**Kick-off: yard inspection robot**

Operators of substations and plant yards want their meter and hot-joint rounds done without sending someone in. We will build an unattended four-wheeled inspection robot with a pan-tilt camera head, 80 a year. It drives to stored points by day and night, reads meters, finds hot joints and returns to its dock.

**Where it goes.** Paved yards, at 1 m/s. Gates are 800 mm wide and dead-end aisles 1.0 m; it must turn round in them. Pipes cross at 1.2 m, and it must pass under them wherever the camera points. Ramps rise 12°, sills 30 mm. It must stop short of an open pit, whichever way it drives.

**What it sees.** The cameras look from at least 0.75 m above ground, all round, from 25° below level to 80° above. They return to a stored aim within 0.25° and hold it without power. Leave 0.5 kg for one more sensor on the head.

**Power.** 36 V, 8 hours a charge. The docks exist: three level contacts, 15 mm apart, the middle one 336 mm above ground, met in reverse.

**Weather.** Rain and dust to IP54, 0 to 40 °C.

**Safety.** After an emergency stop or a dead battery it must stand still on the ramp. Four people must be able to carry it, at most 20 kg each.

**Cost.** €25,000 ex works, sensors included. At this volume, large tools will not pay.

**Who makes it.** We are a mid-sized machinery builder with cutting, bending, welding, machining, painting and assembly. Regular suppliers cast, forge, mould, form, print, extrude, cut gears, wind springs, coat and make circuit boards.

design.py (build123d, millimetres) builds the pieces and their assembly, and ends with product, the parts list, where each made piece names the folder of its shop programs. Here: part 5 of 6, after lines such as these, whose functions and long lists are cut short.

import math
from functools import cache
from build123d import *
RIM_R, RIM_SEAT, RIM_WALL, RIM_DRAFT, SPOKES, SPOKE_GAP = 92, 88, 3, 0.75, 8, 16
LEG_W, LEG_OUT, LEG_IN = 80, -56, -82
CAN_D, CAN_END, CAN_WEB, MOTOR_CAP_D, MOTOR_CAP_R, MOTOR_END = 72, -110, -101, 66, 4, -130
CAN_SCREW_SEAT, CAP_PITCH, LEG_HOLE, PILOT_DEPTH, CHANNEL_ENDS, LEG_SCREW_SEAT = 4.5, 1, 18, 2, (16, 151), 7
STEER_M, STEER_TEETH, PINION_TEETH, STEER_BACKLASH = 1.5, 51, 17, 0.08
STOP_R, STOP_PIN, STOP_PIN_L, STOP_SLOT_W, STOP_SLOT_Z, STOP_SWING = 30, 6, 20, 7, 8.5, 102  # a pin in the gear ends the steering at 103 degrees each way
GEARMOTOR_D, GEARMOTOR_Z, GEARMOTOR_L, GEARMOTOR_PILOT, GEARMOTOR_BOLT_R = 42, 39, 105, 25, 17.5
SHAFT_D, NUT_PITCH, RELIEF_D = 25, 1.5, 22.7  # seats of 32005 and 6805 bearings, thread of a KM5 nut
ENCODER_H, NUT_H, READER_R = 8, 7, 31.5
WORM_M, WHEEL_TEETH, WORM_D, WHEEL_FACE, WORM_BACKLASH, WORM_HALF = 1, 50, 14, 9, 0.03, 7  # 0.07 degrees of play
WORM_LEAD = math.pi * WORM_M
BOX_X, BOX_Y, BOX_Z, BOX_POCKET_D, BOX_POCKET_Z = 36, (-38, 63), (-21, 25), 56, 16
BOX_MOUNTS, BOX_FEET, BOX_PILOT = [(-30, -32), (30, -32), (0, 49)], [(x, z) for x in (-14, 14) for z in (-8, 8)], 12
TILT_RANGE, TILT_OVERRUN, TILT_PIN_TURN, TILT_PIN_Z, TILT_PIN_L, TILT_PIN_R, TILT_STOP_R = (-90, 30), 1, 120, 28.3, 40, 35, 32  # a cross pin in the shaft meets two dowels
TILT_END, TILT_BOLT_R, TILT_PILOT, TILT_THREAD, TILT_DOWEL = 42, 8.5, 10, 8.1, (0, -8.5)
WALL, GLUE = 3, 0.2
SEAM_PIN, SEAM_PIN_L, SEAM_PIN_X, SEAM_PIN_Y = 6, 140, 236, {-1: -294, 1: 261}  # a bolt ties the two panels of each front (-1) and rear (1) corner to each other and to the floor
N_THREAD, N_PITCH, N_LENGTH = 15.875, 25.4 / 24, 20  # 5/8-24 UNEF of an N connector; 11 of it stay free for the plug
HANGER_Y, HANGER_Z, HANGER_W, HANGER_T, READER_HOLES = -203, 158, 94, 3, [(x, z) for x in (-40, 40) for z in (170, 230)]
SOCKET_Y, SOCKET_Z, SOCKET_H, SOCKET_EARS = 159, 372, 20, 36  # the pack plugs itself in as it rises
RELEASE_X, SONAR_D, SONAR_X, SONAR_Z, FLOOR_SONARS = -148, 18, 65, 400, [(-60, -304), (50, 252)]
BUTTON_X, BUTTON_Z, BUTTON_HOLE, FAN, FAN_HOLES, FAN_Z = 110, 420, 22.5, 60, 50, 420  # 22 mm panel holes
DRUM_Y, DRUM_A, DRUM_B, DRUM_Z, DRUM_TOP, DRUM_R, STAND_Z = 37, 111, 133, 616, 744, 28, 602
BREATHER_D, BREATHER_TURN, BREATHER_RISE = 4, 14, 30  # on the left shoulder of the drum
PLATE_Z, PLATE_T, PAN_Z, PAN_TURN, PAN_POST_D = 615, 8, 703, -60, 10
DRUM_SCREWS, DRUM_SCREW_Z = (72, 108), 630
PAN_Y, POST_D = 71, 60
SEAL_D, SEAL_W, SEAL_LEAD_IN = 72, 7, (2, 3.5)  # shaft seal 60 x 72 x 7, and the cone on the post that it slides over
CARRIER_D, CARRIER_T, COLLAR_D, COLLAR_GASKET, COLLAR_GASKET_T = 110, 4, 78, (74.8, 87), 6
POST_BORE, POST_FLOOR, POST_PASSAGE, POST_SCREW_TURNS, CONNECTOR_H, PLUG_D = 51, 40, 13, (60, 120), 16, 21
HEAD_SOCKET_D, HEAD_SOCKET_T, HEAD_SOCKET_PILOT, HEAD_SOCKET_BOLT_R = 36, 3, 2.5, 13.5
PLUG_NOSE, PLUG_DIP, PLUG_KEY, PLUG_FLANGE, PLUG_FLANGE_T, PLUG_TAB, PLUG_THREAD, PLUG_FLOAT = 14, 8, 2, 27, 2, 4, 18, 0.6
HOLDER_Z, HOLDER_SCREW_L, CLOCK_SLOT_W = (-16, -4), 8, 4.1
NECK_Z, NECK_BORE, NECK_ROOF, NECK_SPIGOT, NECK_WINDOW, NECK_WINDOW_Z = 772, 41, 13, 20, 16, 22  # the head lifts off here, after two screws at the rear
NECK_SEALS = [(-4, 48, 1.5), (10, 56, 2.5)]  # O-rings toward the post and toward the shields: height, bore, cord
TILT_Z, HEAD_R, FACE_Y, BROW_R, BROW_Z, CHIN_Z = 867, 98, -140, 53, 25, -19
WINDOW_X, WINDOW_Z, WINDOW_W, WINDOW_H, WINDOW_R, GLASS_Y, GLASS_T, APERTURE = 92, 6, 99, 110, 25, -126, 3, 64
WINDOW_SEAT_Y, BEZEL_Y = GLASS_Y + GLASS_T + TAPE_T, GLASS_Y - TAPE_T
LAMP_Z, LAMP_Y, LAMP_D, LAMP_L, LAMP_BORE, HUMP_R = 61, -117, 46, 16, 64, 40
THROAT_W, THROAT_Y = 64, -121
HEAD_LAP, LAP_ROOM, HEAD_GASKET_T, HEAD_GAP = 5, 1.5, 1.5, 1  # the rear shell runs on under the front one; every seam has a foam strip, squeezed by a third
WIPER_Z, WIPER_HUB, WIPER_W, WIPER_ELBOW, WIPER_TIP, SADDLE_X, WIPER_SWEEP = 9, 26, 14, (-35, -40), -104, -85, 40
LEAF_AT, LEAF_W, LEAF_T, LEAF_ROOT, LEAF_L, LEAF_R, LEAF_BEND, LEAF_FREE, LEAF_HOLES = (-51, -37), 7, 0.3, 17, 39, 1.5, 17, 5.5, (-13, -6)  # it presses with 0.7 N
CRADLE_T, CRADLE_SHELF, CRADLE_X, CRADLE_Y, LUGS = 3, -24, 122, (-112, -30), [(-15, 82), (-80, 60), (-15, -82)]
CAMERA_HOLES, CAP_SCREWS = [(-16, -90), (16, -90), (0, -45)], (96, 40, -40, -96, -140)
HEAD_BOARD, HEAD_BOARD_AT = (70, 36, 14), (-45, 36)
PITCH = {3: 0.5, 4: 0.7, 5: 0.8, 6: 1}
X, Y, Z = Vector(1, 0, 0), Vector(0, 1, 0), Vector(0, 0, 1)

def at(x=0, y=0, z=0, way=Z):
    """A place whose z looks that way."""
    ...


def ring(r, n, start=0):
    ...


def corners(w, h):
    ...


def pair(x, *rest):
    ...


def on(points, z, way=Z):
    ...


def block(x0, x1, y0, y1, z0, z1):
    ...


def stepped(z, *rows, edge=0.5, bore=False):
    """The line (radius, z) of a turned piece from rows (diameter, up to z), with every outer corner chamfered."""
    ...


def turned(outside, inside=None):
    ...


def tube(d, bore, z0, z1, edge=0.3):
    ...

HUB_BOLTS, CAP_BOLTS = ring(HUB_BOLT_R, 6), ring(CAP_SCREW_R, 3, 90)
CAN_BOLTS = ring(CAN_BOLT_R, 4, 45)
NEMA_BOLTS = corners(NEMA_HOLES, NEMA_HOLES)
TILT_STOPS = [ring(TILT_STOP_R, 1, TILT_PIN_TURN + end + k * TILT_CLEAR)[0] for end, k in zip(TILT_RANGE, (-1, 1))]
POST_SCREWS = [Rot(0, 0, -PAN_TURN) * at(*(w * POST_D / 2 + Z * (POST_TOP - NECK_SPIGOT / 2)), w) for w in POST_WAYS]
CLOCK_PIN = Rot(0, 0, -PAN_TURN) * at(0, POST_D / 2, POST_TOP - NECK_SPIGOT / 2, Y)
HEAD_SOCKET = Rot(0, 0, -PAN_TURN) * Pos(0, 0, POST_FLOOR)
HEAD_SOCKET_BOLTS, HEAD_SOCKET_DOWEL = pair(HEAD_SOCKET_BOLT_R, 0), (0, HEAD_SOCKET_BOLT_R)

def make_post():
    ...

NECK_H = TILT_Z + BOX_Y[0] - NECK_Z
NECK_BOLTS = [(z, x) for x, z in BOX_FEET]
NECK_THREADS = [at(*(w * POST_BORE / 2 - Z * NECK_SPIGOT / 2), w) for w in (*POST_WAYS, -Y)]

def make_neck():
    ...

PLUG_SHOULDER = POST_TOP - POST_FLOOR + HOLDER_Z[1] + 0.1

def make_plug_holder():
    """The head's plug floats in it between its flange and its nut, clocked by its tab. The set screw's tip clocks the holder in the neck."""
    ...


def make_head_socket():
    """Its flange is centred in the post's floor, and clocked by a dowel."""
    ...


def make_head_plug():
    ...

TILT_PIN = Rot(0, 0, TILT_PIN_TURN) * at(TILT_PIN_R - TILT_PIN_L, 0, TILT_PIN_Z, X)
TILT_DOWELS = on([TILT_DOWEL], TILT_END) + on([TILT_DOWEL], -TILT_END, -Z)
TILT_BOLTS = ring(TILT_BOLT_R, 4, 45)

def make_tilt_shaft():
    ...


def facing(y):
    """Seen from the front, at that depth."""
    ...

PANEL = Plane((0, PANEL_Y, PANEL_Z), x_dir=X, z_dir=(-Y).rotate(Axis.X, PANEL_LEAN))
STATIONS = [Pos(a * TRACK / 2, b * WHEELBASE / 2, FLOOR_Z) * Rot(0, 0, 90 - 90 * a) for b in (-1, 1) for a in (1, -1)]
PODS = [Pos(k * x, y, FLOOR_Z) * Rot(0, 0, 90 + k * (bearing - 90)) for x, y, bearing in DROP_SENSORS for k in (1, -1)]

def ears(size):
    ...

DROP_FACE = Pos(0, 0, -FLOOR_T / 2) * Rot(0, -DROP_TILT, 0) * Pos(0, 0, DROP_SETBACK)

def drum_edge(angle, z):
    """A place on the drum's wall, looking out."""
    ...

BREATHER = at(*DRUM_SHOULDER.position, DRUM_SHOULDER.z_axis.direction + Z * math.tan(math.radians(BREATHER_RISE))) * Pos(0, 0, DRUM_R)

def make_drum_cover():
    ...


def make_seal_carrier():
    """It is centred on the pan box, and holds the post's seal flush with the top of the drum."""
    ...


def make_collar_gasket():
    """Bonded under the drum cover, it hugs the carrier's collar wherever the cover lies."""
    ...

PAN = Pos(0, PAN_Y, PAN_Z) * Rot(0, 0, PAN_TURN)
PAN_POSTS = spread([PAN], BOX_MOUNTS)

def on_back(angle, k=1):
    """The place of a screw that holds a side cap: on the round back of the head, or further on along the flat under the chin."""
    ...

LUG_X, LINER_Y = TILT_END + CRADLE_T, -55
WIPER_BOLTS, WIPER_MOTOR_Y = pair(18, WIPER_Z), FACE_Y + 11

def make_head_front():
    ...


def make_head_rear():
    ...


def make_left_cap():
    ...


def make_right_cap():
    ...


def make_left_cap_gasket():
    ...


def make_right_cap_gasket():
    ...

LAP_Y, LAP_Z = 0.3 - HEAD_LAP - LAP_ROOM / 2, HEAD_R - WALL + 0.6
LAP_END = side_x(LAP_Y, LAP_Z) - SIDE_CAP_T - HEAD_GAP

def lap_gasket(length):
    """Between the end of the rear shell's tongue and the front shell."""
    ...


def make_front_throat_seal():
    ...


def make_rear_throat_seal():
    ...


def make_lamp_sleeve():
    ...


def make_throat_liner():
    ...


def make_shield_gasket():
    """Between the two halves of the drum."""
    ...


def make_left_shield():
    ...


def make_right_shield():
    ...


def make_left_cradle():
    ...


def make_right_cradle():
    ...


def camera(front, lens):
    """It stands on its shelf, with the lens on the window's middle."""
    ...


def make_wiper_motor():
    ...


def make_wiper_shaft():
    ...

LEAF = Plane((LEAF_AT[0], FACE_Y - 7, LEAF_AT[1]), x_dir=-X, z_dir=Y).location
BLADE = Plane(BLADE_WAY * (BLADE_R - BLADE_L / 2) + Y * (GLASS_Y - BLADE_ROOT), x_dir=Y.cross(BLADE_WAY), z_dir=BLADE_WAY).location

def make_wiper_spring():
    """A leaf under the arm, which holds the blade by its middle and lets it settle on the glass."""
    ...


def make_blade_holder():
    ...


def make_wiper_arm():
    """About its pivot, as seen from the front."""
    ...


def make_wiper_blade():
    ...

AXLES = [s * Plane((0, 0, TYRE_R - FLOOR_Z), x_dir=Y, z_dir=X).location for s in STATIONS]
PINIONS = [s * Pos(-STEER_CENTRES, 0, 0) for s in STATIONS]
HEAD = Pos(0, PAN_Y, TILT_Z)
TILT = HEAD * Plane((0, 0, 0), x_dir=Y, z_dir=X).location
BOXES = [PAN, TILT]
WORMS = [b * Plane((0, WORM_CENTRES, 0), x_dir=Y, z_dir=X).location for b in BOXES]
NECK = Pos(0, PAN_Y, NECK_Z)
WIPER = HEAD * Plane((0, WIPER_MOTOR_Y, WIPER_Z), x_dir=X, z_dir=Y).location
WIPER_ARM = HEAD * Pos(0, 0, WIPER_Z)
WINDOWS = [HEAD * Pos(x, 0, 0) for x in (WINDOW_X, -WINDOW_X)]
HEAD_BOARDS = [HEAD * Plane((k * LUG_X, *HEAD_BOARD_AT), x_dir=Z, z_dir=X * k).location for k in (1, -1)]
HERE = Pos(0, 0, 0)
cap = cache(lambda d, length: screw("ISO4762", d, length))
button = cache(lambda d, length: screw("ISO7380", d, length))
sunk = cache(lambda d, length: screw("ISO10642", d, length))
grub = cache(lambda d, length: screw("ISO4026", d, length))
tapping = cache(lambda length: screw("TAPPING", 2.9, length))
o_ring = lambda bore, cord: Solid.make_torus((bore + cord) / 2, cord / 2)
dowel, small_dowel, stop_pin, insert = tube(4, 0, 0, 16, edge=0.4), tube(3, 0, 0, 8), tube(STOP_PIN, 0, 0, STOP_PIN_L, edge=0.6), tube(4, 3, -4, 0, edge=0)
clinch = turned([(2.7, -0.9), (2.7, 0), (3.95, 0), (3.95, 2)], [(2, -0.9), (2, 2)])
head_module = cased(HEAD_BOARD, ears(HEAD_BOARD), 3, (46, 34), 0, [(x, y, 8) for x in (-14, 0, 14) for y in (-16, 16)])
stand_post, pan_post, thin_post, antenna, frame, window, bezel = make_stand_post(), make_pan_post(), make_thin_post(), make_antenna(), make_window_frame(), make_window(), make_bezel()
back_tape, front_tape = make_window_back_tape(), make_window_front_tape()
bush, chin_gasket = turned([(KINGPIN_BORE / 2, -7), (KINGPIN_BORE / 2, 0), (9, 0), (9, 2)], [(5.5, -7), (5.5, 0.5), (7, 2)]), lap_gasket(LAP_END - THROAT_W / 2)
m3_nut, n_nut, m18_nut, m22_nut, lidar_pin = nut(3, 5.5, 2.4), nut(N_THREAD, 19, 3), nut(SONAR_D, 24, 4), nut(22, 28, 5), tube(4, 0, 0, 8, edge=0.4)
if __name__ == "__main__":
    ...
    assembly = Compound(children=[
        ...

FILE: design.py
        *[q * cap(5, 75) for q in on(PAN_POSTS, PLATE_Z, -Z)],  # Pan box screw
        PAN * make_post(),  # Post-1
        HERE * make_drum_cover(),  # Drum cover-1
        BREATHER * turned(stepped(-5, (BREATHER_D + 0.3, 0), (BREATHER_D + 1.5, 0.8), edge=0.3)),  # Breather-1
        Pos(0, PAN_Y, DRUM_TOP - WALL - COLLAR_GASKET_T) * make_collar_gasket(),  # Collar gasket-1
        PAN * make_seal_carrier(),  # Seal carrier-1
        *[PAN * q * button(5, 12) for q in on(BOX_MOUNTS, BOX_Z[1] + CARRIER_T)],  # Carrier screw
        Pos(0, PAN_Y, DRUM_TOP - SEAL_W) * tube(SEAL_D, POST_D, 0, SEAL_W),  # Post seal-1
        *[drum_edge(a, DRUM_SCREW_Z) * at(z=-WALL - 0.8) * insert for a in DRUM_SCREWS],  # Drum insert
        *[drum_edge(a, DRUM_SCREW_Z) * sunk(3, 8) for a in DRUM_SCREWS],  # Drum screw
        # head
        PAN * HEAD_SOCKET * make_head_socket(),  # Head socket-1
        PAN * HEAD_SOCKET * at(*HEAD_SOCKET_DOWEL, HEAD_SOCKET_T - 8) * small_dowel,  # Socket dowel-1
        *[PAN * HEAD_SOCKET * q * cap(3, 8) for q in on(HEAD_SOCKET_BOLTS, HEAD_SOCKET_T)],  # Socket screw
        PAN * CLOCK_PIN * at(z=-8.1) * lidar_pin,  # Clock pin-1
        PAN * HEAD_SOCKET * make_head_plug(),  # Head plug-1
        PAN * HEAD_SOCKET * at(z=PLUG_SHOULDER) * m18_nut,  # Plug nut-1
        NECK * make_plug_holder(),  # Plug holder-1
        NECK * NECK_THREADS[2] * at(z=-1) * grub(4, HOLDER_SCREW_L),  # Holder set screw-1
        NECK * at(z=NECK_SEALS[0][0]) * o_ring(*NECK_SEALS[0][1:]),  # Spigot seal-1
        NECK * at(z=NECK_SEALS[1][0]) * o_ring(*NECK_SEALS[1][1:]),  # Neck seal-1
        NECK * make_neck(),  # Neck-1
        *[NECK * q * cap(4, 20) for q in on(NECK_BOLTS, NECK_H - NECK_ROOF, -Z)],  # Neck screw
        *[PAN * q * sunk(4, 10) for q in POST_SCREWS],  # Post screw
        TILT * make_tilt_shaft(),  # Tilt shaft-1
        TILT * TILT_PIN * tube(STOP_PIN, 0, 0, TILT_PIN_L, edge=0.6),  # Tilt pin-1
        *[TILT * q * dowel for q in on(TILT_STOPS, BOX_Z[1] - 8)],  # Tilt stop
        *[TILT * q * at(z=CRADLE_T - 8) * small_dowel for q in TILT_DOWELS],  # Cradle dowel
        HEAD * Pos((HEAD_GASKET_T - HEAD_GAP) / 2, 0, 0) * make_shield_gasket(),  # Shield gasket-1
        HEAD * make_left_shield(),  # Left shield-1
        HEAD * make_right_shield(),  # Right shield-1
        *[HEAD * at(BOX_Z[k > 0] + 5 * k, y, z, X * k) * cap(5, 12) for k in (1, -1) for y, z in BOX_MOUNTS],  # Shield screw
        HEAD * make_left_cradle(),  # Left cradle-1
        HEAD * make_right_cradle(),  # Right cradle-1
        *[HEAD * at(k * LUG_X, y, z, X * k) * cap(4, 10) for k in (1, -1) for y, z in TILT_BOLTS],  # Cradle screw

        *[HEAD * at(k * TILT_END, y, z, -X * k) * clinch for k in (1, -1) for y, z in LUGS],  # Cradle nut
        HEAD_BOARDS[0] * head_module,  # Head module-1
        HEAD_BOARDS[1] * head_module,  # Video encoder-1
        *[f * q * cap(3, 6) for f in HEAD_BOARDS for q in on(ears(HEAD_BOARD), 2)],  # Head module screw
        WINDOWS[0] * camera(-84, 50),  # Thermal camera-1
        WINDOWS[1] * camera(-110, 46),  # Zoom camera-1
        *[f * q * cap(3, 8) for f in WINDOWS for q in on(CAMERA_HOLES, CRADLE_SHELF - CRADLE_T, -Z)],  # Camera screw
        HEAD * make_head_front(),  # Head front-1
        *[HEAD * at(k * (LUG_X + 6), y, z, X * k) * cap(4, 12) for k in (1, -1) for y, z in LUGS],  # Head screw
        *[f * frame for f in WINDOWS],  # Window frame
        *[f * facing(WINDOW_SEAT_Y).location * back_tape for f in WINDOWS],  # Window back tape
        WINDOWS[0] * window,  # Thermal window-1
        WINDOWS[1] * window,  # Glass window-1
        *[f * facing(GLASS_Y).location * front_tape for f in WINDOWS],  # Window front tape
        *[f * bezel for f in WINDOWS],  # Bezel
        HEAD * make_lamp_sleeve(),  # Lamp sleeve-1
        HEAD * at(0, LAMP_Y + LAMP_L, LAMP_Z, -Y) * tube(LAMP_D, 0, 0, LAMP_L, edge=1),  # Head lamp-1
        HEAD * make_throat_liner(),  # Throat liner-1
        HEAD * make_front_throat_seal(),  # Front throat seal-1
        HEAD * make_rear_throat_seal(),  # Rear throat seal-1
        HEAD * Pos(0, LAP_Y, LAP_Z) * lap_gasket(2 * LAP_END),  # Roof gasket-1
        *[HEAD * Pos(x, LAP_Y, -LAP_Z) * chin_gasket for x, in pair((LAP_END + THROAT_W / 2) / 2)],  # Chin gasket
        HEAD * make_left_cap_gasket(),  # Left cap gasket-1
        HEAD * make_right_cap_gasket(),  # Right cap gasket-1
        HEAD * Pos(WINDOW_X, -66, CRADLE_SHELF - CRADLE_T) * block(-28, 28, -15, 15, -12, 0),  # Desiccant-1
        WIPER * at(z=-1.35) * o_ring(6, 2),  # Wiper seal-1
        WIPER * make_wiper_motor(),  # Wiper motor-1
        WIPER * make_wiper_shaft(),  # Wiper shaft-1
        *[WIPER * at(x, 0, 2) * tapping(9.5) for x, _ in WIPER_BOLTS],  # Wiper motor screw
        WIPER_ARM * make_wiper_arm(),  # Wiper arm-1
        WIPER_ARM * at(0, FACE_Y - 8, 0.5 - WIPER_HUB / 2, -Z) * insert,  # Wiper insert-1
        WIPER_ARM * at(0, FACE_Y - 8, -12.5, -Z) * grub(3, 10),  # Wiper set screw-1
        WIPER_ARM * LEAF * make_wiper_spring(),  # Wiper spring-1
        *[WIPER_ARM * LEAF * at(x, 0, LEAF_T) * tapping(6.5) for x in LEAF_HOLES],  # Wiper spring screw
        WIPER_ARM * make_blade_holder(),  # Blade holder-1
        WIPER_ARM * BLADE * make_wiper_blade(),  # Wiper blade-1
        HEAD * make_head_rear(),  # Head rear-1
        HEAD * make_left_cap(),  # Left cap-1
        HEAD * make_right_cap(),  # Right cap-1
        *[HEAD * on_back(a, k) * at(z=-WALL - 0.3) * insert for k in (1, -1) for a in CAP_SCREWS],  # Cap insert
        *[HEAD * on_back(a, k) * sunk(3, 8) for k in (1, -1) for a in CAP_SCREWS],  # Cap screw
    ])

    # ======== What is made, and what is bought
    WHITE, ORANGE, BLACK, ALLOY, ANODISED = "#ececec paint", "#ff8200 paint", "#1c1c1c paint", "aluminium", "#1c1c1c anodised"
    MADE = {
        ("ABS", WHITE): ["Fascia", "Left panel", "Right panel", "Rear panel", "Wheel cover"],
        ("ABS", ORANGE): ["Hood", "Drum cover", "Hub cap"],
        ("PA12", WHITE): ["Drum stand", "Head front", "Head rear", "Lamp housing"],
        ("PA12", ORANGE): ["Left strip", "Right strip", "Left cap", "Right cap", "Bezel", "Wiper arm"],
        ("PA12", "black plastic"): ["Window frame", "Lamp sleeve", "Throat liner", "Left shield", "Right shield", "Contact block", "Slip ring stool", "Cable comb", "Left stay", "Right stay", "Plug holder", "Blade holder",
                                    "Panel bracket", "Sensor pod", *(f"{side} {end} {kind}" for kind in ("flange", "cleat") for end in ("front", "rear") for side in ("Left", "Right"))],
        ("PA12", "#3c3c3c plastic"): ["Left insert", "Right insert"],
        ("PA6-GF30", "black plastic"): ["Rim"],
        ("acrylic", "#ffffff plastic"): ["Diffuser"],
        ("rubber EPDM", "black rubber"): ["Wiper blade", "Lead grommet", "Plug clip"],
        ("foam", "black rubber"): ["Battery pad", "Nose gasket", "Collar gasket", "Window back tape", "Window front tape"],
        ("foam", "#ececec rubber"): ["Front gasket", "Rear gasket"],
        ("aluminium 6061-T6", ANODISED): ["Leg", "Leg arm", "Motor can", "Motor cap", "Post", "Neck", "Floor plate", "Battery tray", "Thin post"],
        ("aluminium 6061-T6", ORANGE): ["Seal carrier"],
        ("aluminium 6061-T6", ALLOY): ["Steering housing", "Steering lid", "Worm housing", "Worm lid", "Antenna plate", "Hub plate", "Tower top", "Deck spacer", "Drum plate", "Stand post", "Pan post", "Hood post", "Motor plate"],
        ("aluminium 7075-T6", ALLOY): ["Tilt shaft"],
        ("aluminium 5052-H32", ALLOY): ["Tower wall", "Battery clamp", "Computer shelf", "Left cradle", "Right cradle", "Bulkhead", "Socket bridge"],
        ("aluminium 5052-H32", WHITE): ["Deck plate"],
        ("aluminium 5052-H32", BLACK): ["Reader hanger", "Cable guard", "Scraper"],
        ("alloy steel 42CrMo4", "blackened steel"): ["Steering gear", "Steering pinion"],
        ("alloy steel 42CrMo4", "zinc steel"): ["Kingpin"],
        ("steel C45", "steel"): ["Rotor shaft"],
        ("stainless spring steel 301", "stainless steel"): ["Wiper spring"],
        ("brass C260", "nickel"): ["Contact strip"],
        ("brass C360", "nickel"): ["Contact sleeve"],
        ("FR4", "green plastic"): ["Power board", "Control board", "Light board"],
    }
    STANDARD = {
        "ISO4762 M3x6": ["Module screw", "Head module screw"], "ISO4762 M3x8": ["Reader screw", "Camera screw", "Hub cap screw", "Motor plate screw", "Socket screw"], "ISO4762 M3x10": ["Worm lid screw"],
        "ISO4762 M3x12": ["Worm reader screw"], "ISO4762 M3x14": ["Board screw"], "ISO4762 M3x25": ["Brake screw"],
        "ISO4762 M4x8": ["Shelf screw", "Computer screw", "Unit screw", "Stepper driver screw", "Bridge screw", "Pod screw"], "ISO4762 M4x10": ["Stool screw", "Cradle screw"],
        "ISO4762 M4x12": ["Head screw"], "ISO4762 M4x20": ["Neck screw"], "ISO4762 M4x45": ["Comb screw"], "ISO4762 M4x50": ["Can screw"],
        "ISO4762 M5x8": ["Tower foot screw", "Clamp screw"], "ISO4762 M5x10": ["Tower top screw"], "ISO4762 M5x12": ["Shield screw"], "ISO4762 M5x16": ["Wheel screw", "Steering foot screw", "Hood post screw"],
        "ISO4762 M5x30": ["Steering lid screw"], "ISO4762 M5x75": ["Pan box screw"], "ISO4762 M5x110": ["Stand screw"], "ISO4762 M6x20": ["Kingpin screw"], "ISO4762 M6x30": ["Leg screw"],
        "ISO7380 M3x8": ["Tag reader screw"], "ISO7380 M4x8": ["Hanger screw", "Latch screw"], "ISO7380 M4x10": ["Scraper screw"],
        "ISO7380 M4x12": ["Hood screw", "Filter screw", "Fascia screw", "Bulkhead screw", "Stay screw", "Bracket screw"], "ISO4017 M6x140": ["Seam bolt"],
        "ISO7380 M4x20": ["Fan screw"], "ISO7380 M4x30": ["Guard screw"], "ISO7380 M5x8": ["Tray handle screw"], "ISO7380 M5x10": ["Tray screw", "Floor handle screw"], "ISO7380 M5x12": ["Carrier screw"],
        "ISO10642 M3x6": ["Stepper screw"], "ISO10642 M3x8": ["Drum screw", "Cap screw"], "ISO10642 M3x12": ["Steering motor screw"], "ISO10642 M3x16": ["Contact screw"], "ISO10642 M4x10": ["Post screw"],
        "ISO4026 M3x10": ["Wiper set screw"], "ISO4026 M4x5": ["Pinion set screw"], "ISO4026 M4x8": ["Holder set screw"],
        "TAPPING 2.9x6.5": ["Wiper spring screw"], "TAPPING 2.9x9.5": ["Light board screw", "Slip ring screw", "Wiper motor screw"],
        "ISO2338 4x16": ["Kingpin dowel", "Lid dowel", "Tilt stop"], "ISO2338 4x8": ["Lidar dowel", "Clock pin"], "ISO2338 3x8": ["Motor plate dowel", "Cradle dowel", "Socket dowel"], "ISO2338 6x20": ["Steering stop pin"], "ISO2338 6x40": ["Tilt pin"],
        "ISO4032 M3": ["Contact nut"], "GLAND M12": ["Gland"], "ORING 48x1.5": ["Spigot seal"], "ORING 56x2.5": ["Neck seal"], "ORING 45x1.5": ["Lidar seal"],
        "INSERT M4x6": ["Fascia insert", "Stay insert", "Bracket insert"], "CLINCH M4": ["Guard nut", "Bracket nut", "Shelf nut", "Flange nut", "Cradle nut"], "INSERT M3x4": ["Drum insert", "Cap insert", "Wiper insert"], "ORING 6x2": ["Wiper seal"], "ORING 17x1.5": ["Antenna seal"], "MAGNET 6x2.5": ["Encoder magnet"],
        "BEARING 6805": ["Output bearing inner", "Output bearing outer"],
        "BEARING 6900": ["Rotor bearing inner", "Rotor bearing outer"], "BEARING 6901": ["Worm neck bearing inner", "Worm neck bearing outer"], "BEARING 698": ["Worm tip bearing inner", "Worm tip bearing outer"],
    }

    def threads(d, places, depth, male=False, pitch=None):
        return [{"male": male, "d": d, "pitch": pitch or PITCH[d], "from": list(q.position), "to": list((q * Pos(0, 0, -depth)).position)} for q in places]

    def unit(name, finish, material, grams, threaded=None):
        return {"bought": name, "finish": finish, "material": material, "grams": grams, **({"threads": threaded} if threaded else {})}

    REDUCER = "planetary reducer 25:1, 92 mm, sealed flange output on its own bearings, 30 N m"
    WHEEL_MOTOR = "frameless BLDC motor 50 x 14, 36 V 150 W, 0.45 N m, with Hall sensors"
    GEARMOTOR = "servo gearmotor 36 V 60 W, 42 mm, planetary gearbox 50:1, 7 N m, keyed 10 mm shaft, with Hall sensors"
    STEPPER, BRAKE = "stepper motor NEMA 17 x 34, 24 V 1.3 A, 0.28 N m", "spring-applied brake 24 V 6 W, 44 mm, 0.6 N m"
    SLIP_RING, LIDAR, WIPER_MOTOR = "capsule slip ring 22 mm, 18 ways of 2 A with Ethernet", "lidar, 16 lines, 12 V 8 W", "geared servo motor 12 V 3 W, 25 mm, 0.3 N m"
    camera_threads = threads(3, on(CAMERA_HOLES, CRADLE_SHELF, -Z), 6)
    WORM_SET = "matched worm gear set, module 1, 50:1, 7 N m: hardened and ground duplex worm with a hollow input and its elastic sleeve, throated bronze wheel"
    TAPERED, LATCH = "tapered roller bearing 32005 X, 25 x 47 x 15", "spring-loaded slam latch, stainless, 300 N"
    HEAD_CONNECTOR = "blind-mate circular connector, 18 ways of 2 A, keyed: flanged socket and floating plug, with their leads"
    MOTOR_CONNECTOR = "moulded in-line connector 12 mm, keyed, IP67, three poles of 15 A and five for signals"
    SIGNAL_CONNECTOR = "moulded in-line connector 8 mm, keyed, IP67, eight poles of 1 A"
    foam_strip = lambda size, grams, kind="EPDM foam sealing strip": unit(f"self-adhesive {kind} {size}", "black rubber", "foam", grams)
    BOUGHT = {
        "Tyre": unit("solid foam tyre 10 x 3 inch, treaded", "black rubber", "rubber", 1300),
        "Reducer housing": unit(REDUCER, "#9a9a9a paint", "steel", 750, threads(4, on(CAN_BOLTS, LEG_OUT, -Z), 11)),
        "Reducer output": unit(REDUCER, "steel", "steel", 600, threads(5, on(HUB_BOLTS, -RIM_WALL), 11)),
        "Reducer sun": unit(REDUCER, "steel", "steel", 20),
        "Wheel stator": unit(WHEEL_MOTOR, "copper", "steel", 150), "Wheel rotor": unit(WHEEL_MOTOR, "steel", "steel", 65),
        "Brake": unit(BRAKE, "blackened steel", "steel", 130), "Brake disc": unit(BRAKE, "steel", "steel", 20),
        "Wheel encoder": unit("magnetic encoder module 5 V, 14 bit, with sockets for its lead and for a brake", "black plastic", "PBT", 12),
        "Encoder plug": unit("crimp plug, 1 mm pitch, eight poles of 1 A", "white plastic", "PBT", 0.2), "Brake plug": unit("crimp plug, 1 mm pitch, two poles of 1 A", "white plastic", "PBT", 0.1),
        "Motor plug": unit(MOTOR_CONNECTOR, "black plastic", "PA6", 7), "Motor socket": unit(MOTOR_CONNECTOR, "black plastic", "PA6", 6),
        "Signal plug": unit(SIGNAL_CONNECTOR, "black plastic", "PA6", 2), "Signal socket": unit(SIGNAL_CONNECTOR, "black plastic", "PA6", 2),
        "Kingpin shim": unit("hardened shim ring 25 x 31 x 0.5, from a set of 0.3 to 1.3 in steps of 0.02", "steel", "steel", 1),
        "Kingpin seal": unit("shaft seal 32x47x7 NBR", "black rubber", "rubber NBR", 12), "Post seal": unit("shaft seal 60x72x7 NBR", "black rubber", "rubber NBR", 16),
        "Steering motor": unit(GEARMOTOR, ANODISED, "steel", 720, threads(3, on(ring(GEARMOTOR_BOLT_R, 4, 45), 0, -Z), 8)),
        "Steering motor shaft": unit(GEARMOTOR, "steel", "steel", 30),
        "Deck diamond pin": unit("hardened diamond locating pin 4 x 8, shank m6 and 3 long, head g6", "steel", "steel", 0.7),
        "Key": unit("parallel key DIN 6885 A 8x7x16", "steel", "steel", 6),
        "Encoder ring": unit("magnetic ring for an absolute encoder, bore 25", "blackened steel", "steel", 34),
        "Encoder reader": unit("absolute encoder read head 5 V, 18 bit", "green plastic", "PBT", 6),
        "Lock nut": unit("lock nut KM5 M25x1.5, self-locking", "steel", "steel", 30, threads(SHAFT_D, [at(z=NUT_H)], NUT_H, pitch=NUT_PITCH)),
        "Kingpin bearing inner": unit(TAPERED, "steel", "steel", 45), "Kingpin bearing outer": unit(TAPERED, "steel", "steel", 70),
        "Wave washer": unit("split wave spring for a 22 bore, 17 inside, 0.25 thick, 2 high, 30 N at 1", "blackened steel", "spring steel", 0.3) | {"flexible": True},
        "Cable bush": unit("split nylon cable bush for a 14 mm hole", "black plastic", "PA6", 0.6), "Mast bush": unit("split rubber cable bush for a 20 mm hole, 14 long", "black rubber", "rubber EPDM", 1.6),
        "Worm": unit(WORM_SET, "steel", "steel", 42), "Worm sleeve": unit(WORM_SET, "red plastic", "TPU", 0.6), "Worm wheel": unit(WORM_SET, "bronze", "phosphor bronze", 240),
        "Tip shim": unit("self-adhesive shim ring 8 x 11 x 0.5, from a set in steps of 0.02", "steel", "steel", 0.2), "Neck shim": unit("self-adhesive shim ring 17 x 24 x 0.5, from a set in steps of 0.02", "steel", "steel", 0.9),
        "Stepper": unit(STEPPER, "blackened steel", "steel", 220, threads(3, on(NEMA_BOLTS, 0, -Z), 4.5)), "Stepper shaft": unit(STEPPER, "steel", "steel", 7),
        "Battery": unit("LiFePO4 battery pack 38.4 V 30 Ah with BMS protection and thermistor, 60 A and 120 A for 10 s, shunt and charge counter on CAN, blind-mate plug, "
                        "fused charge poles with pilot contact and a docked output", "#24507a plastic", "ABS", 9000),
        "Battery socket": unit("floating blind-mate socket, two poles of 100 A, three of 20 A and four for signals, touch-proof", "black plastic", "PBT", 70, threads(4, on(pair(SOCKET_EARS, 0), SOCKET_H), 8)),
        "Handle": unit("bridge handle, holes 180 apart, 1000 N", "black plastic", "PA6-GF30", 45),
        "Latch case": unit(LATCH, "stainless steel", "stainless steel", 35), "Latch bolt": unit(LATCH, "stainless steel", "stainless steel", 22),
        "Computer": unit("fanless industrial computer 12 V 35 W with CAN and Ethernet", ANODISED, "aluminium", 1600),
        "Servo driver": unit("two-channel servo driver 36 V, 15 A a channel, CAN, with safe torque off and a brake output fed from its own 24 V input", ANODISED, "aluminium", 330),
        "Contactor": unit("DC contactor 48 V 100 A with auxiliary contact, coil 12 V 2 W", "black plastic", "PBT", 260), "Main fuse": unit("fuse holder with MIDI fuse 58 V 70 A", "black plastic", "PBT", 45),
        "Logic fuse": unit("fuse holder with stud terminals and blade fuse 58 V 10 A", "black plastic", "PBT", 25),
        "Cable lug": unit("tinned ring lug M3 for 2.5 mm2, bent square", "nickel", "copper", 1.2),
        "Contact washer": unit("conical spring washer DIN 6796 M3, pressed flat", "stainless steel", "stainless steel", 0.15),
        "Inertial unit": unit("inertial measurement unit 12 V 1 W, CAN", "#b03020 paint", "aluminium", 60),
        "Converter 24 V": unit("DC-DC converter 36 V to 24 V 5 A", ALLOY, "aluminium", 260), "Converter 12 V": unit("DC-DC converter 36 V to 12 V 8 A", ALLOY, "aluminium", 260),
        "Router": unit("wireless router 12 V 6 W, four Ethernet ports", "dark grey paint", "aluminium", 220),
        "Lidar bush": unit("split rubber cable bush for a 16 mm hole and a 5 mm lead", "black rubber", "rubber EPDM", 1),
        "Breather": unit("push-in membrane breather for a 4 mm hole, IP67", "#7a4a10 rubber", "silicone", 0.1),
        "Air filter": unit("louvred fan filter 60 mm with its mat, IP55", "light grey plastic", "ABS", 16),
        "Hood gasket": foam_strip("6 x 6, 1.8 m", 12), "Floor gasket": foam_strip("3 x 5, 2.3 m", 7), "Shield gasket": foam_strip("1.5 x 2.5, 0.55 m", 0.4),
        "Left cap gasket": foam_strip("1.5 x 2.5, 0.7 m", 0.5), "Right cap gasket": foam_strip("1.5 x 2.5, 0.7 m", 0.5), "Roof gasket": foam_strip("1.5 x 2.25, 0.24 m", 0.2), "Chin gasket": foam_strip("1.5 x 2.25, 0.09 m", 0.1),
        "Front throat seal": foam_strip("2 x 3.2, 0.27 m", 0.4, "PTFE-faced foam sliding seal"), "Rear throat seal": foam_strip("2 x 3.2, 0.45 m", 0.7, "PTFE-faced foam sliding seal"),
        "Desiccant": unit("self-adhesive silica gel cartridge, 15 g", "white plastic", "ABS", 20),
        "Board spacer": unit("nylon spacer 6 x 3.2 x 8", "white plastic", "PA6", 0.2),
        "Tag reader": unit("RFID tag reader 12 V 1 W, IP67", "black plastic", "ABS", 110, threads(3, [at(x, 0, z, -Y) for x, z in READER_HOLES], 8)),
        "Fan": unit("fan 60 x 15, 12 V 1.5 W", "black plastic", "PBT", 40, threads(4, on(corners(FAN_HOLES, FAN_HOLES), 15), 15)),
        "Stop button": unit("emergency stop switch 22 mm, two normally closed contacts, 24 V 3 A", "red plastic", "PA6", 60, threads(22, [at()], 14, True, 1)),
        "Main switch": unit("rotary main switch 22 mm, 48 V 10 A", "black plastic", "PA6", 70, threads(22, [at()], 14, True, 1)),
        "Switch nut": unit("panel nut M22x1", "nickel", "brass", 9, threads(22, [at(z=5)], 5, pitch=1)),
        "Release socket": unit("panel socket 22 mm, two poles, 24 V 5 A, with sealing cap", "black plastic", "PA6", 20, threads(22, [at()], 14, True, 1)),
        "Sonar": unit("ultrasonic range sensor M18, 12 V 0.2 W, CAN, IP67", "black plastic", "PBT", 25, threads(SONAR_D, [at()], 20, True, 1)),
        "Sonar nut": unit("panel nut M18x1", "black plastic", "PA6", 2, threads(SONAR_D, [at(z=4)], 4, pitch=1)),
        "Sonar seal": unit("sealing washer 18 x 23 x 2, EPDM", "black rubber", "rubber EPDM", 0.4), "Switch seal": unit("sealing washer 22 x 28 x 2, EPDM", "black rubber", "rubber EPDM", 0.6),
        "Antenna nut": unit("jam nut 5/8-24 UNEF for an N connector", "nickel", "brass", 3, threads(N_THREAD, [at(z=3)], 3, pitch=N_PITCH)),
        "Range sensor": unit("time-of-flight range sensor 5 V 0.1 W", "#2a2a2a plastic", "PC", 6),
        "Drop sensor": unit("laser time-of-flight range sensor 12 V 0.3 W, 2 degree beam, 100 readings a second, CAN, IP67", "#2a2a2a plastic", "PC", 8),
        "Antenna": unit("glass-fibre antenna 2.4 and 5 GHz with sealed bulkhead N connector", "#ececec plastic", "PC", 110, threads(N_THREAD, [at()], N_LENGTH, True, N_PITCH)),
        "Lidar": unit(LIDAR, ALLOY, "aluminium", 780, threads(6.35, [at(way=-Z)], 9, pitch=1.27)), "Lidar window": unit(LIDAR, "#202020 plastic", "PC", 50),
        "Lidar screw": unit("socket cap screw 1/4-20 x 3/8", "stainless steel", "stainless steel", 5, threads(6.35, [at()], 9.5, True, 1.27)),
        "Slip ring": unit(SLIP_RING, "black plastic", "PBT", 25), "Slip ring rotor": unit(SLIP_RING, "black plastic", "PBT", 8),
        "Stepper driver": unit("two-channel stepper driver 24 V 2 A with encoder inputs, CAN", ANODISED, "aluminium", 130),
        "Head module": unit("Ethernet switch and I/O module 24 V 3 W, with 12 V outputs", "dark grey paint", "aluminium", 45),
        "Video encoder": unit("IP video encoder for a block camera, 12 V 3 W", "dark grey paint", "aluminium", 45),
        "Head socket": unit(HEAD_CONNECTOR, "black plastic", "PBT", 8), "Head plug": unit(HEAD_CONNECTOR, "black plastic", "PBT", 10, threads(PLUG_THREAD, [at(z=2 * CONNECTOR_H)], 2 * CONNECTOR_H - PLUG_SHOULDER, True, 1)),
        "Plug nut": unit("panel nut M18x1", "black plastic", "PA6", 2, threads(PLUG_THREAD, [at(z=4)], 4, pitch=1)), "Rotor bush": unit("silicone hose 8 x 14, 6 long", "white plastic", "silicone", 1),
        "Thermal camera": unit("thermal camera 640 x 512 with 25 mm lens, 12 V 3 W", ANODISED, "aluminium", 330, camera_threads),
        "Zoom camera": unit("30x zoom block camera with night mode, 12 V 5 W", "dark grey paint", "aluminium", 290, camera_threads),
        "Thermal window": unit("germanium window 92 x 103 x 3, hard carbon coat", "#333333 glass", "glass", 145), "Glass window": unit("toughened glass window 92 x 103 x 3, tinted", "#333333 glass", "glass", 68),
        "Head lamp": unit("sealed LED lamp module 46 mm, 12 V 3 W", "#e6e2f4 plastic", "aluminium", 40),
        "Wiper motor": unit(WIPER_MOTOR, "steel", "steel", 70), "Wiper shaft": unit(WIPER_MOTOR, "stainless steel", "stainless steel", 8),
    }
    pieces = {name: {"folder": name.lower().replace(" ", "_"), "material": material, "finish": finish} for (material, finish), names in MADE.items() for name in names}
    pieces |= {name: {"bought": standard} for standard, names in STANDARD.items() for name in names} | BOUGHT
    for name in ("Wheel screw", "Hub cap screw", "Kingpin screw", "Steering foot screw", "Tray screw", "Bracket screw", "Fascia screw", "Hood post screw", "Hanger screw", "Tag reader screw",
                 "Filter screw", "Fan screw", "Contact screw", "Hood screw", "Drum screw", "Cap screw", "Wiper set screw", "Leg screw", "Guard screw", "Post screw",
                 "Scraper screw", "Tray handle screw", "Floor handle screw", "Latch screw", "Bulkhead screw", "Stay screw", "Wiper spring screw", "Seam bolt", "Clock pin"):  # out in the weather
        pieces[name] |= {"material": "stainless steel", "finish": "blackened steel" if name in ("Leg screw", "Scraper screw", "Tag reader screw", "Hub cap screw", "Post screw") else "stainless steel"}
    pieces["Wiper spring"]["flexible"] = True
    pieces["Motor can"]["threads"] = threads(MOTOR_CAP_D, [at(z=CAN_END, way=-Z)], 6, pitch=CAP_PITCH)
    pieces["Motor cap"]["threads"] = threads(MOTOR_CAP_D, [at(z=CAN_WEB - 1)], 9, True, CAP_PITCH)

    def of(name, k=0, n=1):
        """The k-th set of n copies."""
        return [f"{name}-{k * n + i + 1}" for i in range(n)]

    def each(k, **counts):
        return [copy for name, n in counts.items() for copy in of(name.replace("_", " "), k, n)]

    def rings(name, number):
        return [f"{name} bearing inner-{number}", f"{name} bearing outer-{number}"]

    def put(copies, way=None, travel=40, **more):
        return {"put": [copies] if isinstance(copies, str) else copies, **({"from": list(way), "travel": travel} if way else {}), **more}

    def group(name, steps, way, travel):
        return [{"group": name, "steps": steps}, put("@" + name, way, travel)]

    def way(place, local=Z):
        return (place * Pos(local)).position - place.position

    def hinge(name, on_body, moves, place, **more):
        return {"name": name, "type": "hinge", "on": on_body, "moves": moves, "at": list(place.position), "axis": list(way(place)), **more}

    # Screws in metal take a medium thread locker, and gears and worms run in grease. Can, cap, reducer, steering housings, battery tray, sensor pods, deck plate, drum stand
    # and the screws of hood, post and side caps are bedded in a sealant that stays soft. These films are not drawn
    bodies, joints, couples, drives, joins, order = {"chassis": ["Floor plate-1"]}, [], [], [], [], [put("Floor plate-1")]
    legs, wheels = [], []

    # ======== Four corners
    CORNER_NAMES = ["front left", "front right", "rear left", "rear right"]
    WHEEL_RATIO, STEER_RATIO = 25, STEER_TEETH / PINION_TEETH
    for k, c in enumerate(CORNER_NAMES):
        n, out, a, b = k + 1, way(AXLES[k]), 2 * k + 1, 2 * k + 2
        bodies[f"{c} leg"] = each(k, Kingpin=1, Kingpin_bearing_inner=2, Key=1, Steering_gear=1, Encoder_ring=1, Lock_nut=1, Kingpin_dowel=1, Kingpin_screw=4, Leg_arm=1, Leg_screw=4, Leg=1,
                                  Reducer_housing=1, Wheel_stator=1, Rotor_bearing_outer=2, Motor_can=1, Can_screw=4, Brake=1, Wheel_encoder=1, Brake_screw=3, Motor_cap=1,
                                  Lead_grommet=1, Cable_guard=1, Guard_nut=4, Guard_screw=4, Scraper=1, Scraper_screw=2, Wave_washer=1, Steering_stop_pin=1, Cable_bush=1, Kingpin_shim=1,
                                  Plug_clip=2, Motor_plug=1, Motor_socket=1, Signal_plug=1, Signal_socket=1, Encoder_plug=1, Brake_plug=1)
        bodies[f"{c} pinion"] = each(k, Steering_pinion=1, Steering_motor_shaft=1, Pinion_set_screw=1)
        bodies[f"{c} wheel"] = each(k, Reducer_output=1, Rim=1, Tyre=1, Hub_plate=1, Wheel_screw=6, Hub_cap=1, Wheel_cover=1, Hub_cap_screw=3)
        bodies[f"{c} rotor"] = each(k, Rotor_shaft=1, Wheel_rotor=1, Rotor_bearing_inner=2, Reducer_sun=1, Brake_disc=1, Encoder_magnet=1)
        axle = at(*AXLES[k].position, X)
        joints += [hinge(f"{c} steering", "chassis", f"{c} leg", STATIONS[k], range=[-100, 100]), hinge(f"{c} pinion", "chassis", f"{c} pinion", PINIONS[k]),
                   hinge(f"{c} wheel", f"{c} leg", f"{c} wheel", axle), hinge(f"{c} rotor", f"{c} leg", f"{c} rotor", axle)]
        couples += [{"follows": f"{c} pinion", "drive": f"{c} steering", "ratio": -STEER_RATIO, "between": [f"Steering pinion-{n}", f"Steering gear-{n}"]},
                    {"follows": f"{c} rotor", "drive": f"{c} wheel", "ratio": WHEEL_RATIO, "between": [f"Reducer sun-{n}", f"Reducer output-{n}"], "unit": True}]
        # Steering: 7 N m x 3 x 0.95 at 3000 rpm / 150. Wheel: 0.45 N m x 25 x 0.9 at 2800 rpm, which is 1.5 m/s
        drives += [{"joint": f"{c} steering", "by": [f"Steering motor-{n}", f"Steering motor shaft-{n}"], "rated": 20, "peak": 40, "speed": 120},
                   {"joint": f"{c} wheel", "by": [f"Wheel stator-{n}", f"Wheel rotor-{n}"], "rated": 10, "peak": 24, "speed": 672, "brake": True}]
        joins += [[f"{p}-{n}", f"{q}-{n}", how] for p, q, how in (
            ("Tyre", "Rim", "glue"), ("Wheel cover", "Hub cap", "glue"), ("Wheel stator", "Leg", "glue"), ("Wheel rotor", "Rotor shaft", "glue"), ("Encoder magnet", "Rotor shaft", "glue"),
            ("Reducer sun", "Rotor shaft", "press"), ("Steering stop pin", "Steering gear", "press"), ("Cable bush", "Kingpin", "press"), ("Wave washer", "Motor can", "press"),
            ("Kingpin seal", "Steering housing", "press"), ("Kingpin dowel", "Kingpin", "press"), ("Encoder plug", "Wheel encoder", "press"), ("Brake plug", "Wheel encoder", "press"))]
        joins += [[f"{lead} {half}-{n}", f"Plug clip-{i}", "press"] for lead in ("Motor", "Signal") for half, i in (("plug", a), ("socket", b))]
        joins += [[f"Kingpin bearing outer-{a}", f"Steering housing-{n}", "press"], [f"Kingpin bearing outer-{b}", f"Steering lid-{n}", "press"]]
        joins += [[f"{p}-{i}", f"{q}-{n}", "press"] for i in (a, b) for p, q in (("Rotor bearing inner", "Rotor shaft"), ("Lid dowel", "Steering housing"))]
        order += group(f"{c} steering unit", [
            put(f"Steering housing-{n}"), put(rings("Kingpin", a), -Z), put(f"Kingpin seal-{n}", -Z), put(f"Kingpin-{n}", -Z, 100), put(f"Kingpin dowel-{n}", -Z),
            put(f"Key-{n}", path=[list(out * 6), [0, 0, 70]]), *group(f"{c} gear", [put(f"Steering gear-{n}"), put(f"Steering stop pin-{n}", Z)], Z, 70), put(f"Kingpin shim-{n}", Z, 50), put(of("Lid dowel", k, 2), Z),
            *group(f"{c} lid", [put(f"Steering lid-{n}"), put(rings("Kingpin", b), Z), put(each(k, Steering_motor=1, Steering_motor_shaft=1), Z, 60), put(of("Steering motor screw", k, 4), -Z, 45),
                                put(f"Steering pinion-{n}", -Z), put(f"Pinion set screw-{n}", way(PINIONS[k], Y), 12)], Z, 70),
            put(of("Steering lid screw", k, 4), Z), put(f"Encoder ring-{n}", Z), put(f"Encoder reader-{n}", Z), put(of("Reader screw", k, 2), Z), put(f"Lock nut-{n}", Z), put(f"Cable bush-{n}", Z)], Z, 60)
        order += [put(of("Steering foot screw", k, 4), -Z)]
        legs += [put(f"Leg arm-{n}", -Z), put(of("Kingpin screw", k, 4), -Z), *group(f"{c} wheel drive", [
            put(f"Leg-{n}"), put(f"Wheel stator-{n}", -out),
            *group(f"{c} rotor", [put(f"Rotor shaft-{n}"), put(f"Wheel rotor-{n}", out, 60), put(rings("Rotor", a), out), put(rings("Rotor", b), -out), put(f"Reducer sun-{n}", out), put(f"Encoder magnet-{n}", -out)], -out, 70),
            *group(f"{c} can", [put(f"Motor can-{n}"), put(f"Wave washer-{n}", out)], -out, 60),
            put(f"Lead grommet-{n}", out), put(each(k, Reducer_housing=1, Reducer_output=1), out), put(of("Can screw", k, 4), -out, 70), put(each(k, Brake=1, Brake_disc=1), -out),
            put(f"Wheel encoder-{n}", -out), put(of("Brake screw", k, 3), -out), put(f"Encoder plug-{n}", Z, 10), put(f"Brake plug-{n}", way(AXLES[k], X), 10),
            put(f"Motor cap-{n}", -out)], -out, 25), put(of("Leg screw", k, 4), -out),
                 *group(f"{c} plugs", [put(f"Plug clip-{a}"), put(each(k, Motor_plug=1, Motor_socket=1), Z), put(each(k, Signal_plug=1, Signal_socket=1), Z), put(f"Plug clip-{b}", Z)], out, 40),
                 *group(f"{c} guard", [put(f"Cable guard-{n}"), put(of("Guard nut", k, 4), out, 10)], out, 110), put(of("Guard screw", k, 4), -out),
                 put(f"Scraper-{n}", out, 100), put(of("Scraper screw", k, 2), -Z, 20)]
        wheels += [*group(f"{c} wheel", [put(f"Rim-{n}"), put(f"Tyre-{n}", out, 90)], out, 120), put(f"Hub plate-{n}", out, 80), put(of("Wheel screw", k, 6), out, 80),
                   *group(f"{c} cover", [put(f"Hub cap-{n}"), put(f"Wheel cover-{n}", out)], out, 80), put(of("Hub cap screw", k, 3), out, 80)]

    # ======== Pan and tilt
    def worm_box(k, shaft_steps):
        n, a, b, up, along = k + 1, 2 * k + 1, 2 * k + 2, way(BOXES[k]), way(BOXES[k], X)
        joins.extend([[f"Output bearing outer-{a}", f"Worm lid-{n}", "press"], [f"Output bearing outer-{b}", f"Worm housing-{n}", "press"]])
        # Each of the worm's bearings has one tight ring
        joins.extend([f"{p}-{n}", f"{q}-{n}", "press"] for p, q in (("Worm tip bearing outer", "Worm housing"), ("Worm neck bearing inner", "Worm"), ("Worm sleeve", "Stepper shaft")))
        joins.extend([dowel_copy, f"Worm housing-{n}", "press"] for dowel_copy in of("Motor plate dowel", k, 2))
        joins.extend([[f"Tip shim-{n}", f"Worm-{n}", "glue"], [f"Neck shim-{n}", f"Motor plate-{n}", "glue"]])
        return [put(f"Worm housing-{n}"), put(rings("Output", b), up), put(rings("Worm tip", n), along, 80), put(of("Motor plate dowel", k, 2), along), *shaft_steps,
                put(f"Key-{n + 4}", path=[list(along * 6), list(up * -70)]), put(f"Worm wheel-{n}", -up, 80),
                *group(f"worm lid {n}", [put(f"Worm lid-{n}"), put(rings("Output", a), -up)], -up, 50), put(of("Worm lid screw", k, 2), -up),
                put(f"Encoder ring-{n + 4}", -up), put(f"Encoder reader-{n + 4}", -up), put(of("Worm reader screw", k, 2), -up), put(f"Lock nut-{n + 4}", -up),
                {"group": f"worm {n}", "steps": [put(f"Worm-{n}"), put(f"Worm sleeve-{n}", along), put(rings("Worm neck", n), along), put(f"Tip shim-{n}", -along)]},
                put(f"@worm {n}", along, 70, lead=WORM_LEAD, at=list(WORMS[k].position)),
                *group(f"stepper {n}", [put(f"Motor plate-{n}"), put(each(k, Stepper=1, Stepper_shaft=1), along), put(of("Stepper screw", k, 4), -along), put(f"Neck shim-{n}", -along)], along, 40), put(of("Motor plate screw", k, 4), along, 50)]

    box_parts = dict(Worm_housing=1, Worm_lid=1, Worm_lid_screw=2, Worm_reader_screw=2, Output_bearing_outer=2, Worm_tip_bearing_outer=1, Worm_neck_bearing_outer=1, Neck_shim=1, Stepper=1, Stepper_screw=4,
                     Motor_plate=1, Motor_plate_dowel=2, Motor_plate_screw=4)
    worm_parts = dict(Worm=1, Worm_tip_bearing_inner=1, Worm_neck_bearing_inner=1, Worm_sleeve=1, Tip_shim=1, Stepper_shaft=1)
    output_parts = lambda k: each(k, Worm_wheel=1, Output_bearing_inner=2) + each(k + 4, Key=1, Encoder_ring=1, Lock_nut=1)
    bodies["post"] = output_parts(0) + each(1, **box_parts) + ["Encoder reader-6"] + each(
        0, Post=1, Slip_ring_rotor=1, Rotor_bush=1, Head_socket=1, Socket_dowel=1, Socket_screw=2, Clock_pin=1, Head_plug=1, Plug_nut=1, Plug_holder=1, Holder_set_screw=1, Neck=1, Neck_screw=4, Spigot_seal=1, Neck_seal=1, Post_screw=2, Tilt_stop=2,
        Left_shield=1, Right_shield=1, Shield_gasket=1, Shield_screw=6)
    bodies["head"] = output_parts(1) + each(
        0, Tilt_shaft=1, Left_cradle=1, Right_cradle=1, Cradle_screw=8, Cradle_nut=6, Head_module=1, Video_encoder=1, Head_module_screw=4, Thermal_camera=1, Zoom_camera=1, Camera_screw=6,
        Head_front=1, Head_screw=6, Window_frame=2, Window_back_tape=2, Thermal_window=1, Glass_window=1, Window_front_tape=2, Bezel=2, Lamp_sleeve=1, Head_lamp=1, Throat_liner=1, Wiper_seal=1, Wiper_motor=1, Wiper_motor_screw=2,
        Head_rear=1, Left_cap=1, Right_cap=1, Cap_insert=10, Cap_screw=10, Tilt_pin=1, Cradle_dowel=2, Front_throat_seal=1, Rear_throat_seal=1, Roof_gasket=1, Chin_gasket=2,
        Left_cap_gasket=1, Right_cap_gasket=1, Desiccant=1)
    bodies["pan worm"], bodies["tilt worm"] = each(0, **worm_parts), each(1, **worm_parts)
    bodies["wiper"] = each(0, Wiper_shaft=1, Wiper_arm=1, Wiper_insert=1, Wiper_set_screw=1, Wiper_spring=1, Wiper_spring_screw=2, Blade_holder=1, Wiper_blade=1)
    joints += [hinge("pan", "chassis", "post", PAN), hinge("pan worm", "chassis", "pan worm", WORMS[0]),
               hinge("tilt", "post", "head", TILT, range=list(TILT_RANGE)), hinge("tilt worm", "post", "tilt worm", WORMS[1]), hinge("wiper", "head", "wiper", WIPER, range=[0, WIPER_SWEEP])]
    couples += [{"follows": f"{axis} worm", "drive": axis, "ratio": WHEEL_TEETH, "between": [f"Worm-{n}", f"Worm wheel-{n}"]} for n, axis in ((1, "pan"), (2, "tilt"))]
    # Pan and tilt: 0.2 N m running x 50 x 0.4; the worm holds the aim without power
    drives += [{"joint": axis, "by": [f"Stepper-{n}", f"Stepper shaft-{n}"], "rated": 4, "peak": 5.5, "speed": speed} for n, axis, speed in ((1, "pan", 55), (2, "tilt", 30))]
    drives += [{"joint": "wiper", "by": ["Wiper motor-1", "Wiper shaft-1"], "rated": 0.3, "peak": 0.6, "speed": 90}]

    joins += [[f"{p}-{i + 1}", holder, how] for p, how, holders in (
        ("Panel bracket", "glue", ["Left panel-1"] * 3 + ["Right panel-1"] * 3), ("Battery pad", "glue", ["Battery-1"] * 6),
        ("Bracket insert", "press", [f"Panel bracket-{i // 2 + 1}" for i in range(12)]), ("Contact sleeve", "glue", ["Contact block-1"] * 6), ("Drop sensor", "glue", of("Sensor pod", 0, len(PODS))),
        ("Bracket nut", "press", ["Bulkhead-1"] * 4), ("Fascia insert", "press", ["Lamp housing-1"] * 2 + ["Left insert-1", "Right insert-1"]),
        ("Shelf nut", "press", ["Computer shelf-1"] * 4), ("Flange nut", "press", ["Computer shelf-1"] * 4), ("Cradle nut", "press", ["Left cradle-1"] * 3 + ["Right cradle-1"] * 3),
        ("Lidar dowel", "press", ["Deck plate-1"]), ("Deck diamond pin", "press", ["Deck plate-1"]), ("Drum insert", "press", ["Drum stand-1"] * 2), ("Cap insert", "press", ["Left cap-1"] * 5 + ["Right cap-1"] * 5),
        ("Guard nut", "press", [f"Cable guard-{i // 4 + 1}" for i in range(16)]),
        ("Mast bush", "press", ["Deck plate-1"] * 2 + ["Drum plate-1"] * 2), ("Stay insert", "press", ["Left stay-1", "Right stay-1"]), ("Tilt stop", "press", ["Worm housing-2"] * 2), ("Cradle dowel", "press", ["Tilt shaft-1"] * 2), ("Chin gasket", "glue", ["Head front-1"] * 2),
        ("Front gasket", "glue", ["Left front flange-1", "Right front flange-1"]), ("Rear gasket", "glue", ["Left rear flange-1", "Right rear flange-1"]), ("Floor gasket", "glue", ["Floor plate-1"]),
        ("Range sensor", "glue", ["Left insert-1", "Right insert-1"]), ("Window frame", "glue", ["Head front-1"] * 2), ("Window back tape", "glue", of("Window frame", 0, 2)),
        ("Window front tape", "glue", ["Thermal window-1", "Glass window-1"]), ("Bezel", "glue", of("Window front tape", 0, 2))) for i, holder in enumerate(holders)]
    joins += [[f"{p}-1", "Fascia-1", "glue"] for p in ("Lamp housing", "Left insert", "Right insert")]
    joins += [[f"{side} {p}-1", f"{side} panel-1", "glue"] for side in ("Left", "Right") for p in ("strip", "front cleat", "rear cleat")]
    joins += [[f"{side} {end} flange-1", panel, "glue"] for side in ("Left", "Right") for end, panel in (("front", "Fascia-1"), ("rear", "Rear panel-1"))]
    joins += [["Hood gasket-1", "Hood-1", "glue"], ["Nose gasket-1", "Fascia-1", "glue"], ["Diffuser-1", "Lamp housing-1", "glue"], ["Contact block-1", "Rear panel-1", "glue"], ["Collar gasket-1", "Drum cover-1", "glue"], ["Post seal-1", "Seal carrier-1", "press"],
              ["Left stay-1", "Hood-1", "glue"], ["Right stay-1", "Hood-1", "glue"], ["Left cap gasket-1", "Left cap-1", "glue"], ["Right cap gasket-1", "Right cap-1", "glue"], ["Roof gasket-1", "Head front-1", "glue"],
              ["Front throat seal-1", "Throat liner-1", "glue"], ["Rear throat seal-1", "Head rear-1", "glue"], ["Shield gasket-1", "Right shield-1", "glue"], ["Desiccant-1", "Left cradle-1", "glue"],
              ["Tilt pin-1", "Tilt shaft-1", "press"], ["Lidar bush-1", "Deck plate-1", "press"], ["Breather-1", "Drum cover-1", "press"], ["Blade holder-1", "Wiper spring-1", "glue"],
              ["Rotor bush-1", "Slip ring rotor-1", "press"], ["Rotor bush-1", "Post-1", "press"], ["Socket dowel-1", "Post-1", "press"], ["Clock pin-1", "Post-1", "press"],
              ["Thermal window-1", "Window back tape-1", "glue"], ["Glass window-1", "Window back tape-2", "glue"], ["Lamp sleeve-1", "Head front-1", "glue"], ["Head lamp-1", "Lamp sleeve-1", "glue"],
              ["Throat liner-1", "Head front-1", "glue"], ["Wiper insert-1", "Wiper arm-1", "press"], ["Wiper blade-1", "Blade holder-1", "glue"]]

    # ======== Order of assembly
    # In service the battery comes down by its handles, after six screws and two latches. Panels and fascia come off after their screws and seam bolts from below; a panel is swung out at its foot, then lowered from under the hood.
    # The head lifts off after two screws, then the drum cover after two more, and pan unit, deck and hood after the four stand screws and the four of the hood. Their leads are drawn out with their plugs on.
    # A wheel drive is unplugged behind its guard, and comes off after the four leg screws; brake and encoder are unplugged under the motor's cap. The two leads from the driver
    # go down the kingpin before its split bush goes in, the motor's first, and are laid into the open channels of arm and leg.
    front = PANEL.z_dir
    order += [put("Air filter-2", -Z, 25), put(of("Filter screw", 0, 4), -Z, 20), *legs]
    for n, f in enumerate(PODS, 1):
        order += group(f"drop sensor {n}", [put(f"Sensor pod-{n}"), put(f"Drop sensor-{n}", way(f * DROP_FACE))], Z, 40)
    order += [put(of("Pod screw", 0, 2 * len(PODS)), Z), put(of("Handle", 0, 6)[2:], -Z), put(of("Floor handle screw", 0, 8), -Z, 20), put(of("Sonar seal", 1, 2), -Z), put(of("Sonar", 1, 2), -Z), put(of("Sonar nut", 1, 2), Z),
              *group("socket", [put("Socket bridge-1"), put("Battery socket-1", -Z), put(of("Bridge screw", 0, 2), Z)], Z, 100), put(of("Bridge screw", 1, 2), Z)]
    order += [put("Gland-1", -Z, 25), *group("tag reader", [put("Reader hanger-1"), put("Tag reader-1", Y), put(of("Tag reader screw", 0, 4), -Y)], -Z, 30), put(of("Hanger screw", 0, 2), -Z, 20)]
    order += [*group("tower", [put("Tower top-1"), put(of("Tower wall", 0, 2), -Z), put(of("Tower top screw", 0, 6), -Z),
                               *group("computer", [put("Computer shelf-1"), put(of("Shelf nut", 0, 4), -Z), put(of("Flange nut", 0, 2), -X), put(of("Flange nut", 1, 2), X),
                                                   put("Computer-1", Z), put(of("Computer screw", 0, 4), Z, 70)], -Z, 220),
                               put(of("Shelf screw", 0, 2), X), put(of("Shelf screw", 1, 2), -X)], Z, 160),
              put(of("Tower foot screw", 0, 8), Z), put(of("Servo driver", 0, 4) + ["Contactor-1", "Main fuse-1", "Logic fuse-1", "Inertial unit-1"], Z, 160), put(of("Unit screw", 0, 24), Z),
              put(["Converter 24 V-1", "Converter 12 V-1"], X), put(of("Module screw", 0, 8), X), put("Router-1", -X), put(of("Module screw", 2, 4), -X),
              put(of("Board spacer", 0, 4), Z), put("Power board-1", Z), put(of("Board screw", 0, 4), Z), put(of("Board spacer", 1, 4), -X), put("Control board-1", -X), put(of("Board screw", 1, 4), -X),
              put(of("Cable comb", 0, 4), Z, 160), put(of("Comb screw", 0, 8), Z, 60), put(of("Hood post", 0, 2), Z), put(of("Hood post screw", 0, 2), -Z)]
    order += [put("Floor gasket-1", -Z, 15),
              *group("rear panel", [put("Rear panel-1"), put(["Left rear flange-1", "Right rear flange-1"], -Y), put("Contact block-1", -Y, 50), put(of("Contact sleeve", 0, 6), -Y), put(of("Contact strip", 0, 3), Y),
                                    put(of("Contact screw", 0, 6), Y), put(of("Cable lug", 0, 3), -Y), put(of("Contact washer", 0, 6), -Y), put(of("Contact nut", 0, 6), -Y),
                                    *group("bulkhead", [put("Bulkhead-1"), put(of("Bracket nut", 0, 4), Z, 10)], -Y, 30),
                                    put("Fan-1", -Y), put("Air filter-1", Y), put(of("Fan screw", 0, 4), Y),
                                    put(of("Switch seal", 0, 3) + of("Sonar seal", 0, 2), Y), put(["Stop button-1", "Main switch-1", "Release socket-1", *of("Sonar", 0, 2)], Y, 60), put(of("Switch nut", 0, 3) + of("Sonar nut", 0, 2), -Y, 50),
                                    put("Rear gasket-1", X), put("Rear gasket-2", -X)], Y, 80),
              *group("fascia", [put("Fascia-1"), *group("front lamp", [put("Lamp housing-1"), put(of("Fascia insert", 0, 2), Z, 10), put("Diffuser-1", front)], Y, 60),
                                put("Light board-1", -front), put(of("Light board screw", 0, 2), -front), put(["Left insert-1", "Right insert-1"], Y), put(of("Fascia insert", 1, 2), Z, 10),
                                put(of("Range sensor", 0, 2), Y), put(["Left front flange-1", "Right front flange-1"], Y), put("Front gasket-1", X), put("Front gasket-2", -X)], -Y, 90), put(of("Fascia screw", 0, 4), -Z, 15)]
    for k, (side, out) in enumerate((("Left", X), ("Right", -X))):
        ribs = [step for i in range(3 * k, 3 * k + 3) for step in group(f"panel bracket {i + 1}", [put(f"Panel bracket-{i + 1}"), put(of("Bracket insert", i, 2), Z, 10)], -out, 40)]
        order += group(f"{side} panel".lower(), [put(f"{side} panel-1"), *ribs, put([f"{side} front cleat-1", f"{side} rear cleat-1"], -out), put(f"{side} strip-1", -Y)], out, 60)
    order += [put(of("Bracket screw", 0, 12) + of("Bulkhead screw", 0, 4), -Z, 15), put(of("Seam bolt", 0, 4), -Z, SEAM_PIN_L + 5), put("Nose gasket-1", Z),
              *group("hood", [put("Hood-1"), put("Hood gasket-1", -Z, 70), put(of("Antenna seal", 0, 2), Z), put(of("Antenna", 0, 2), Z), put(of("Antenna plate", 0, 2), -Z), put(of("Antenna nut", 0, 2), -Z),
                              *(step for k, side in enumerate(("Left", "Right")) for step in group(f"{side} stay".lower(), [put(f"{side} stay-1"), put(f"Stay insert-{k + 1}", Z, 170)], -Z, 60))], Z, 230),
              put(of("Hood screw", 0, 2), Z), put(of("Stay screw", 0, 2), -Z, 15), put("Deck spacer-1", Z)]
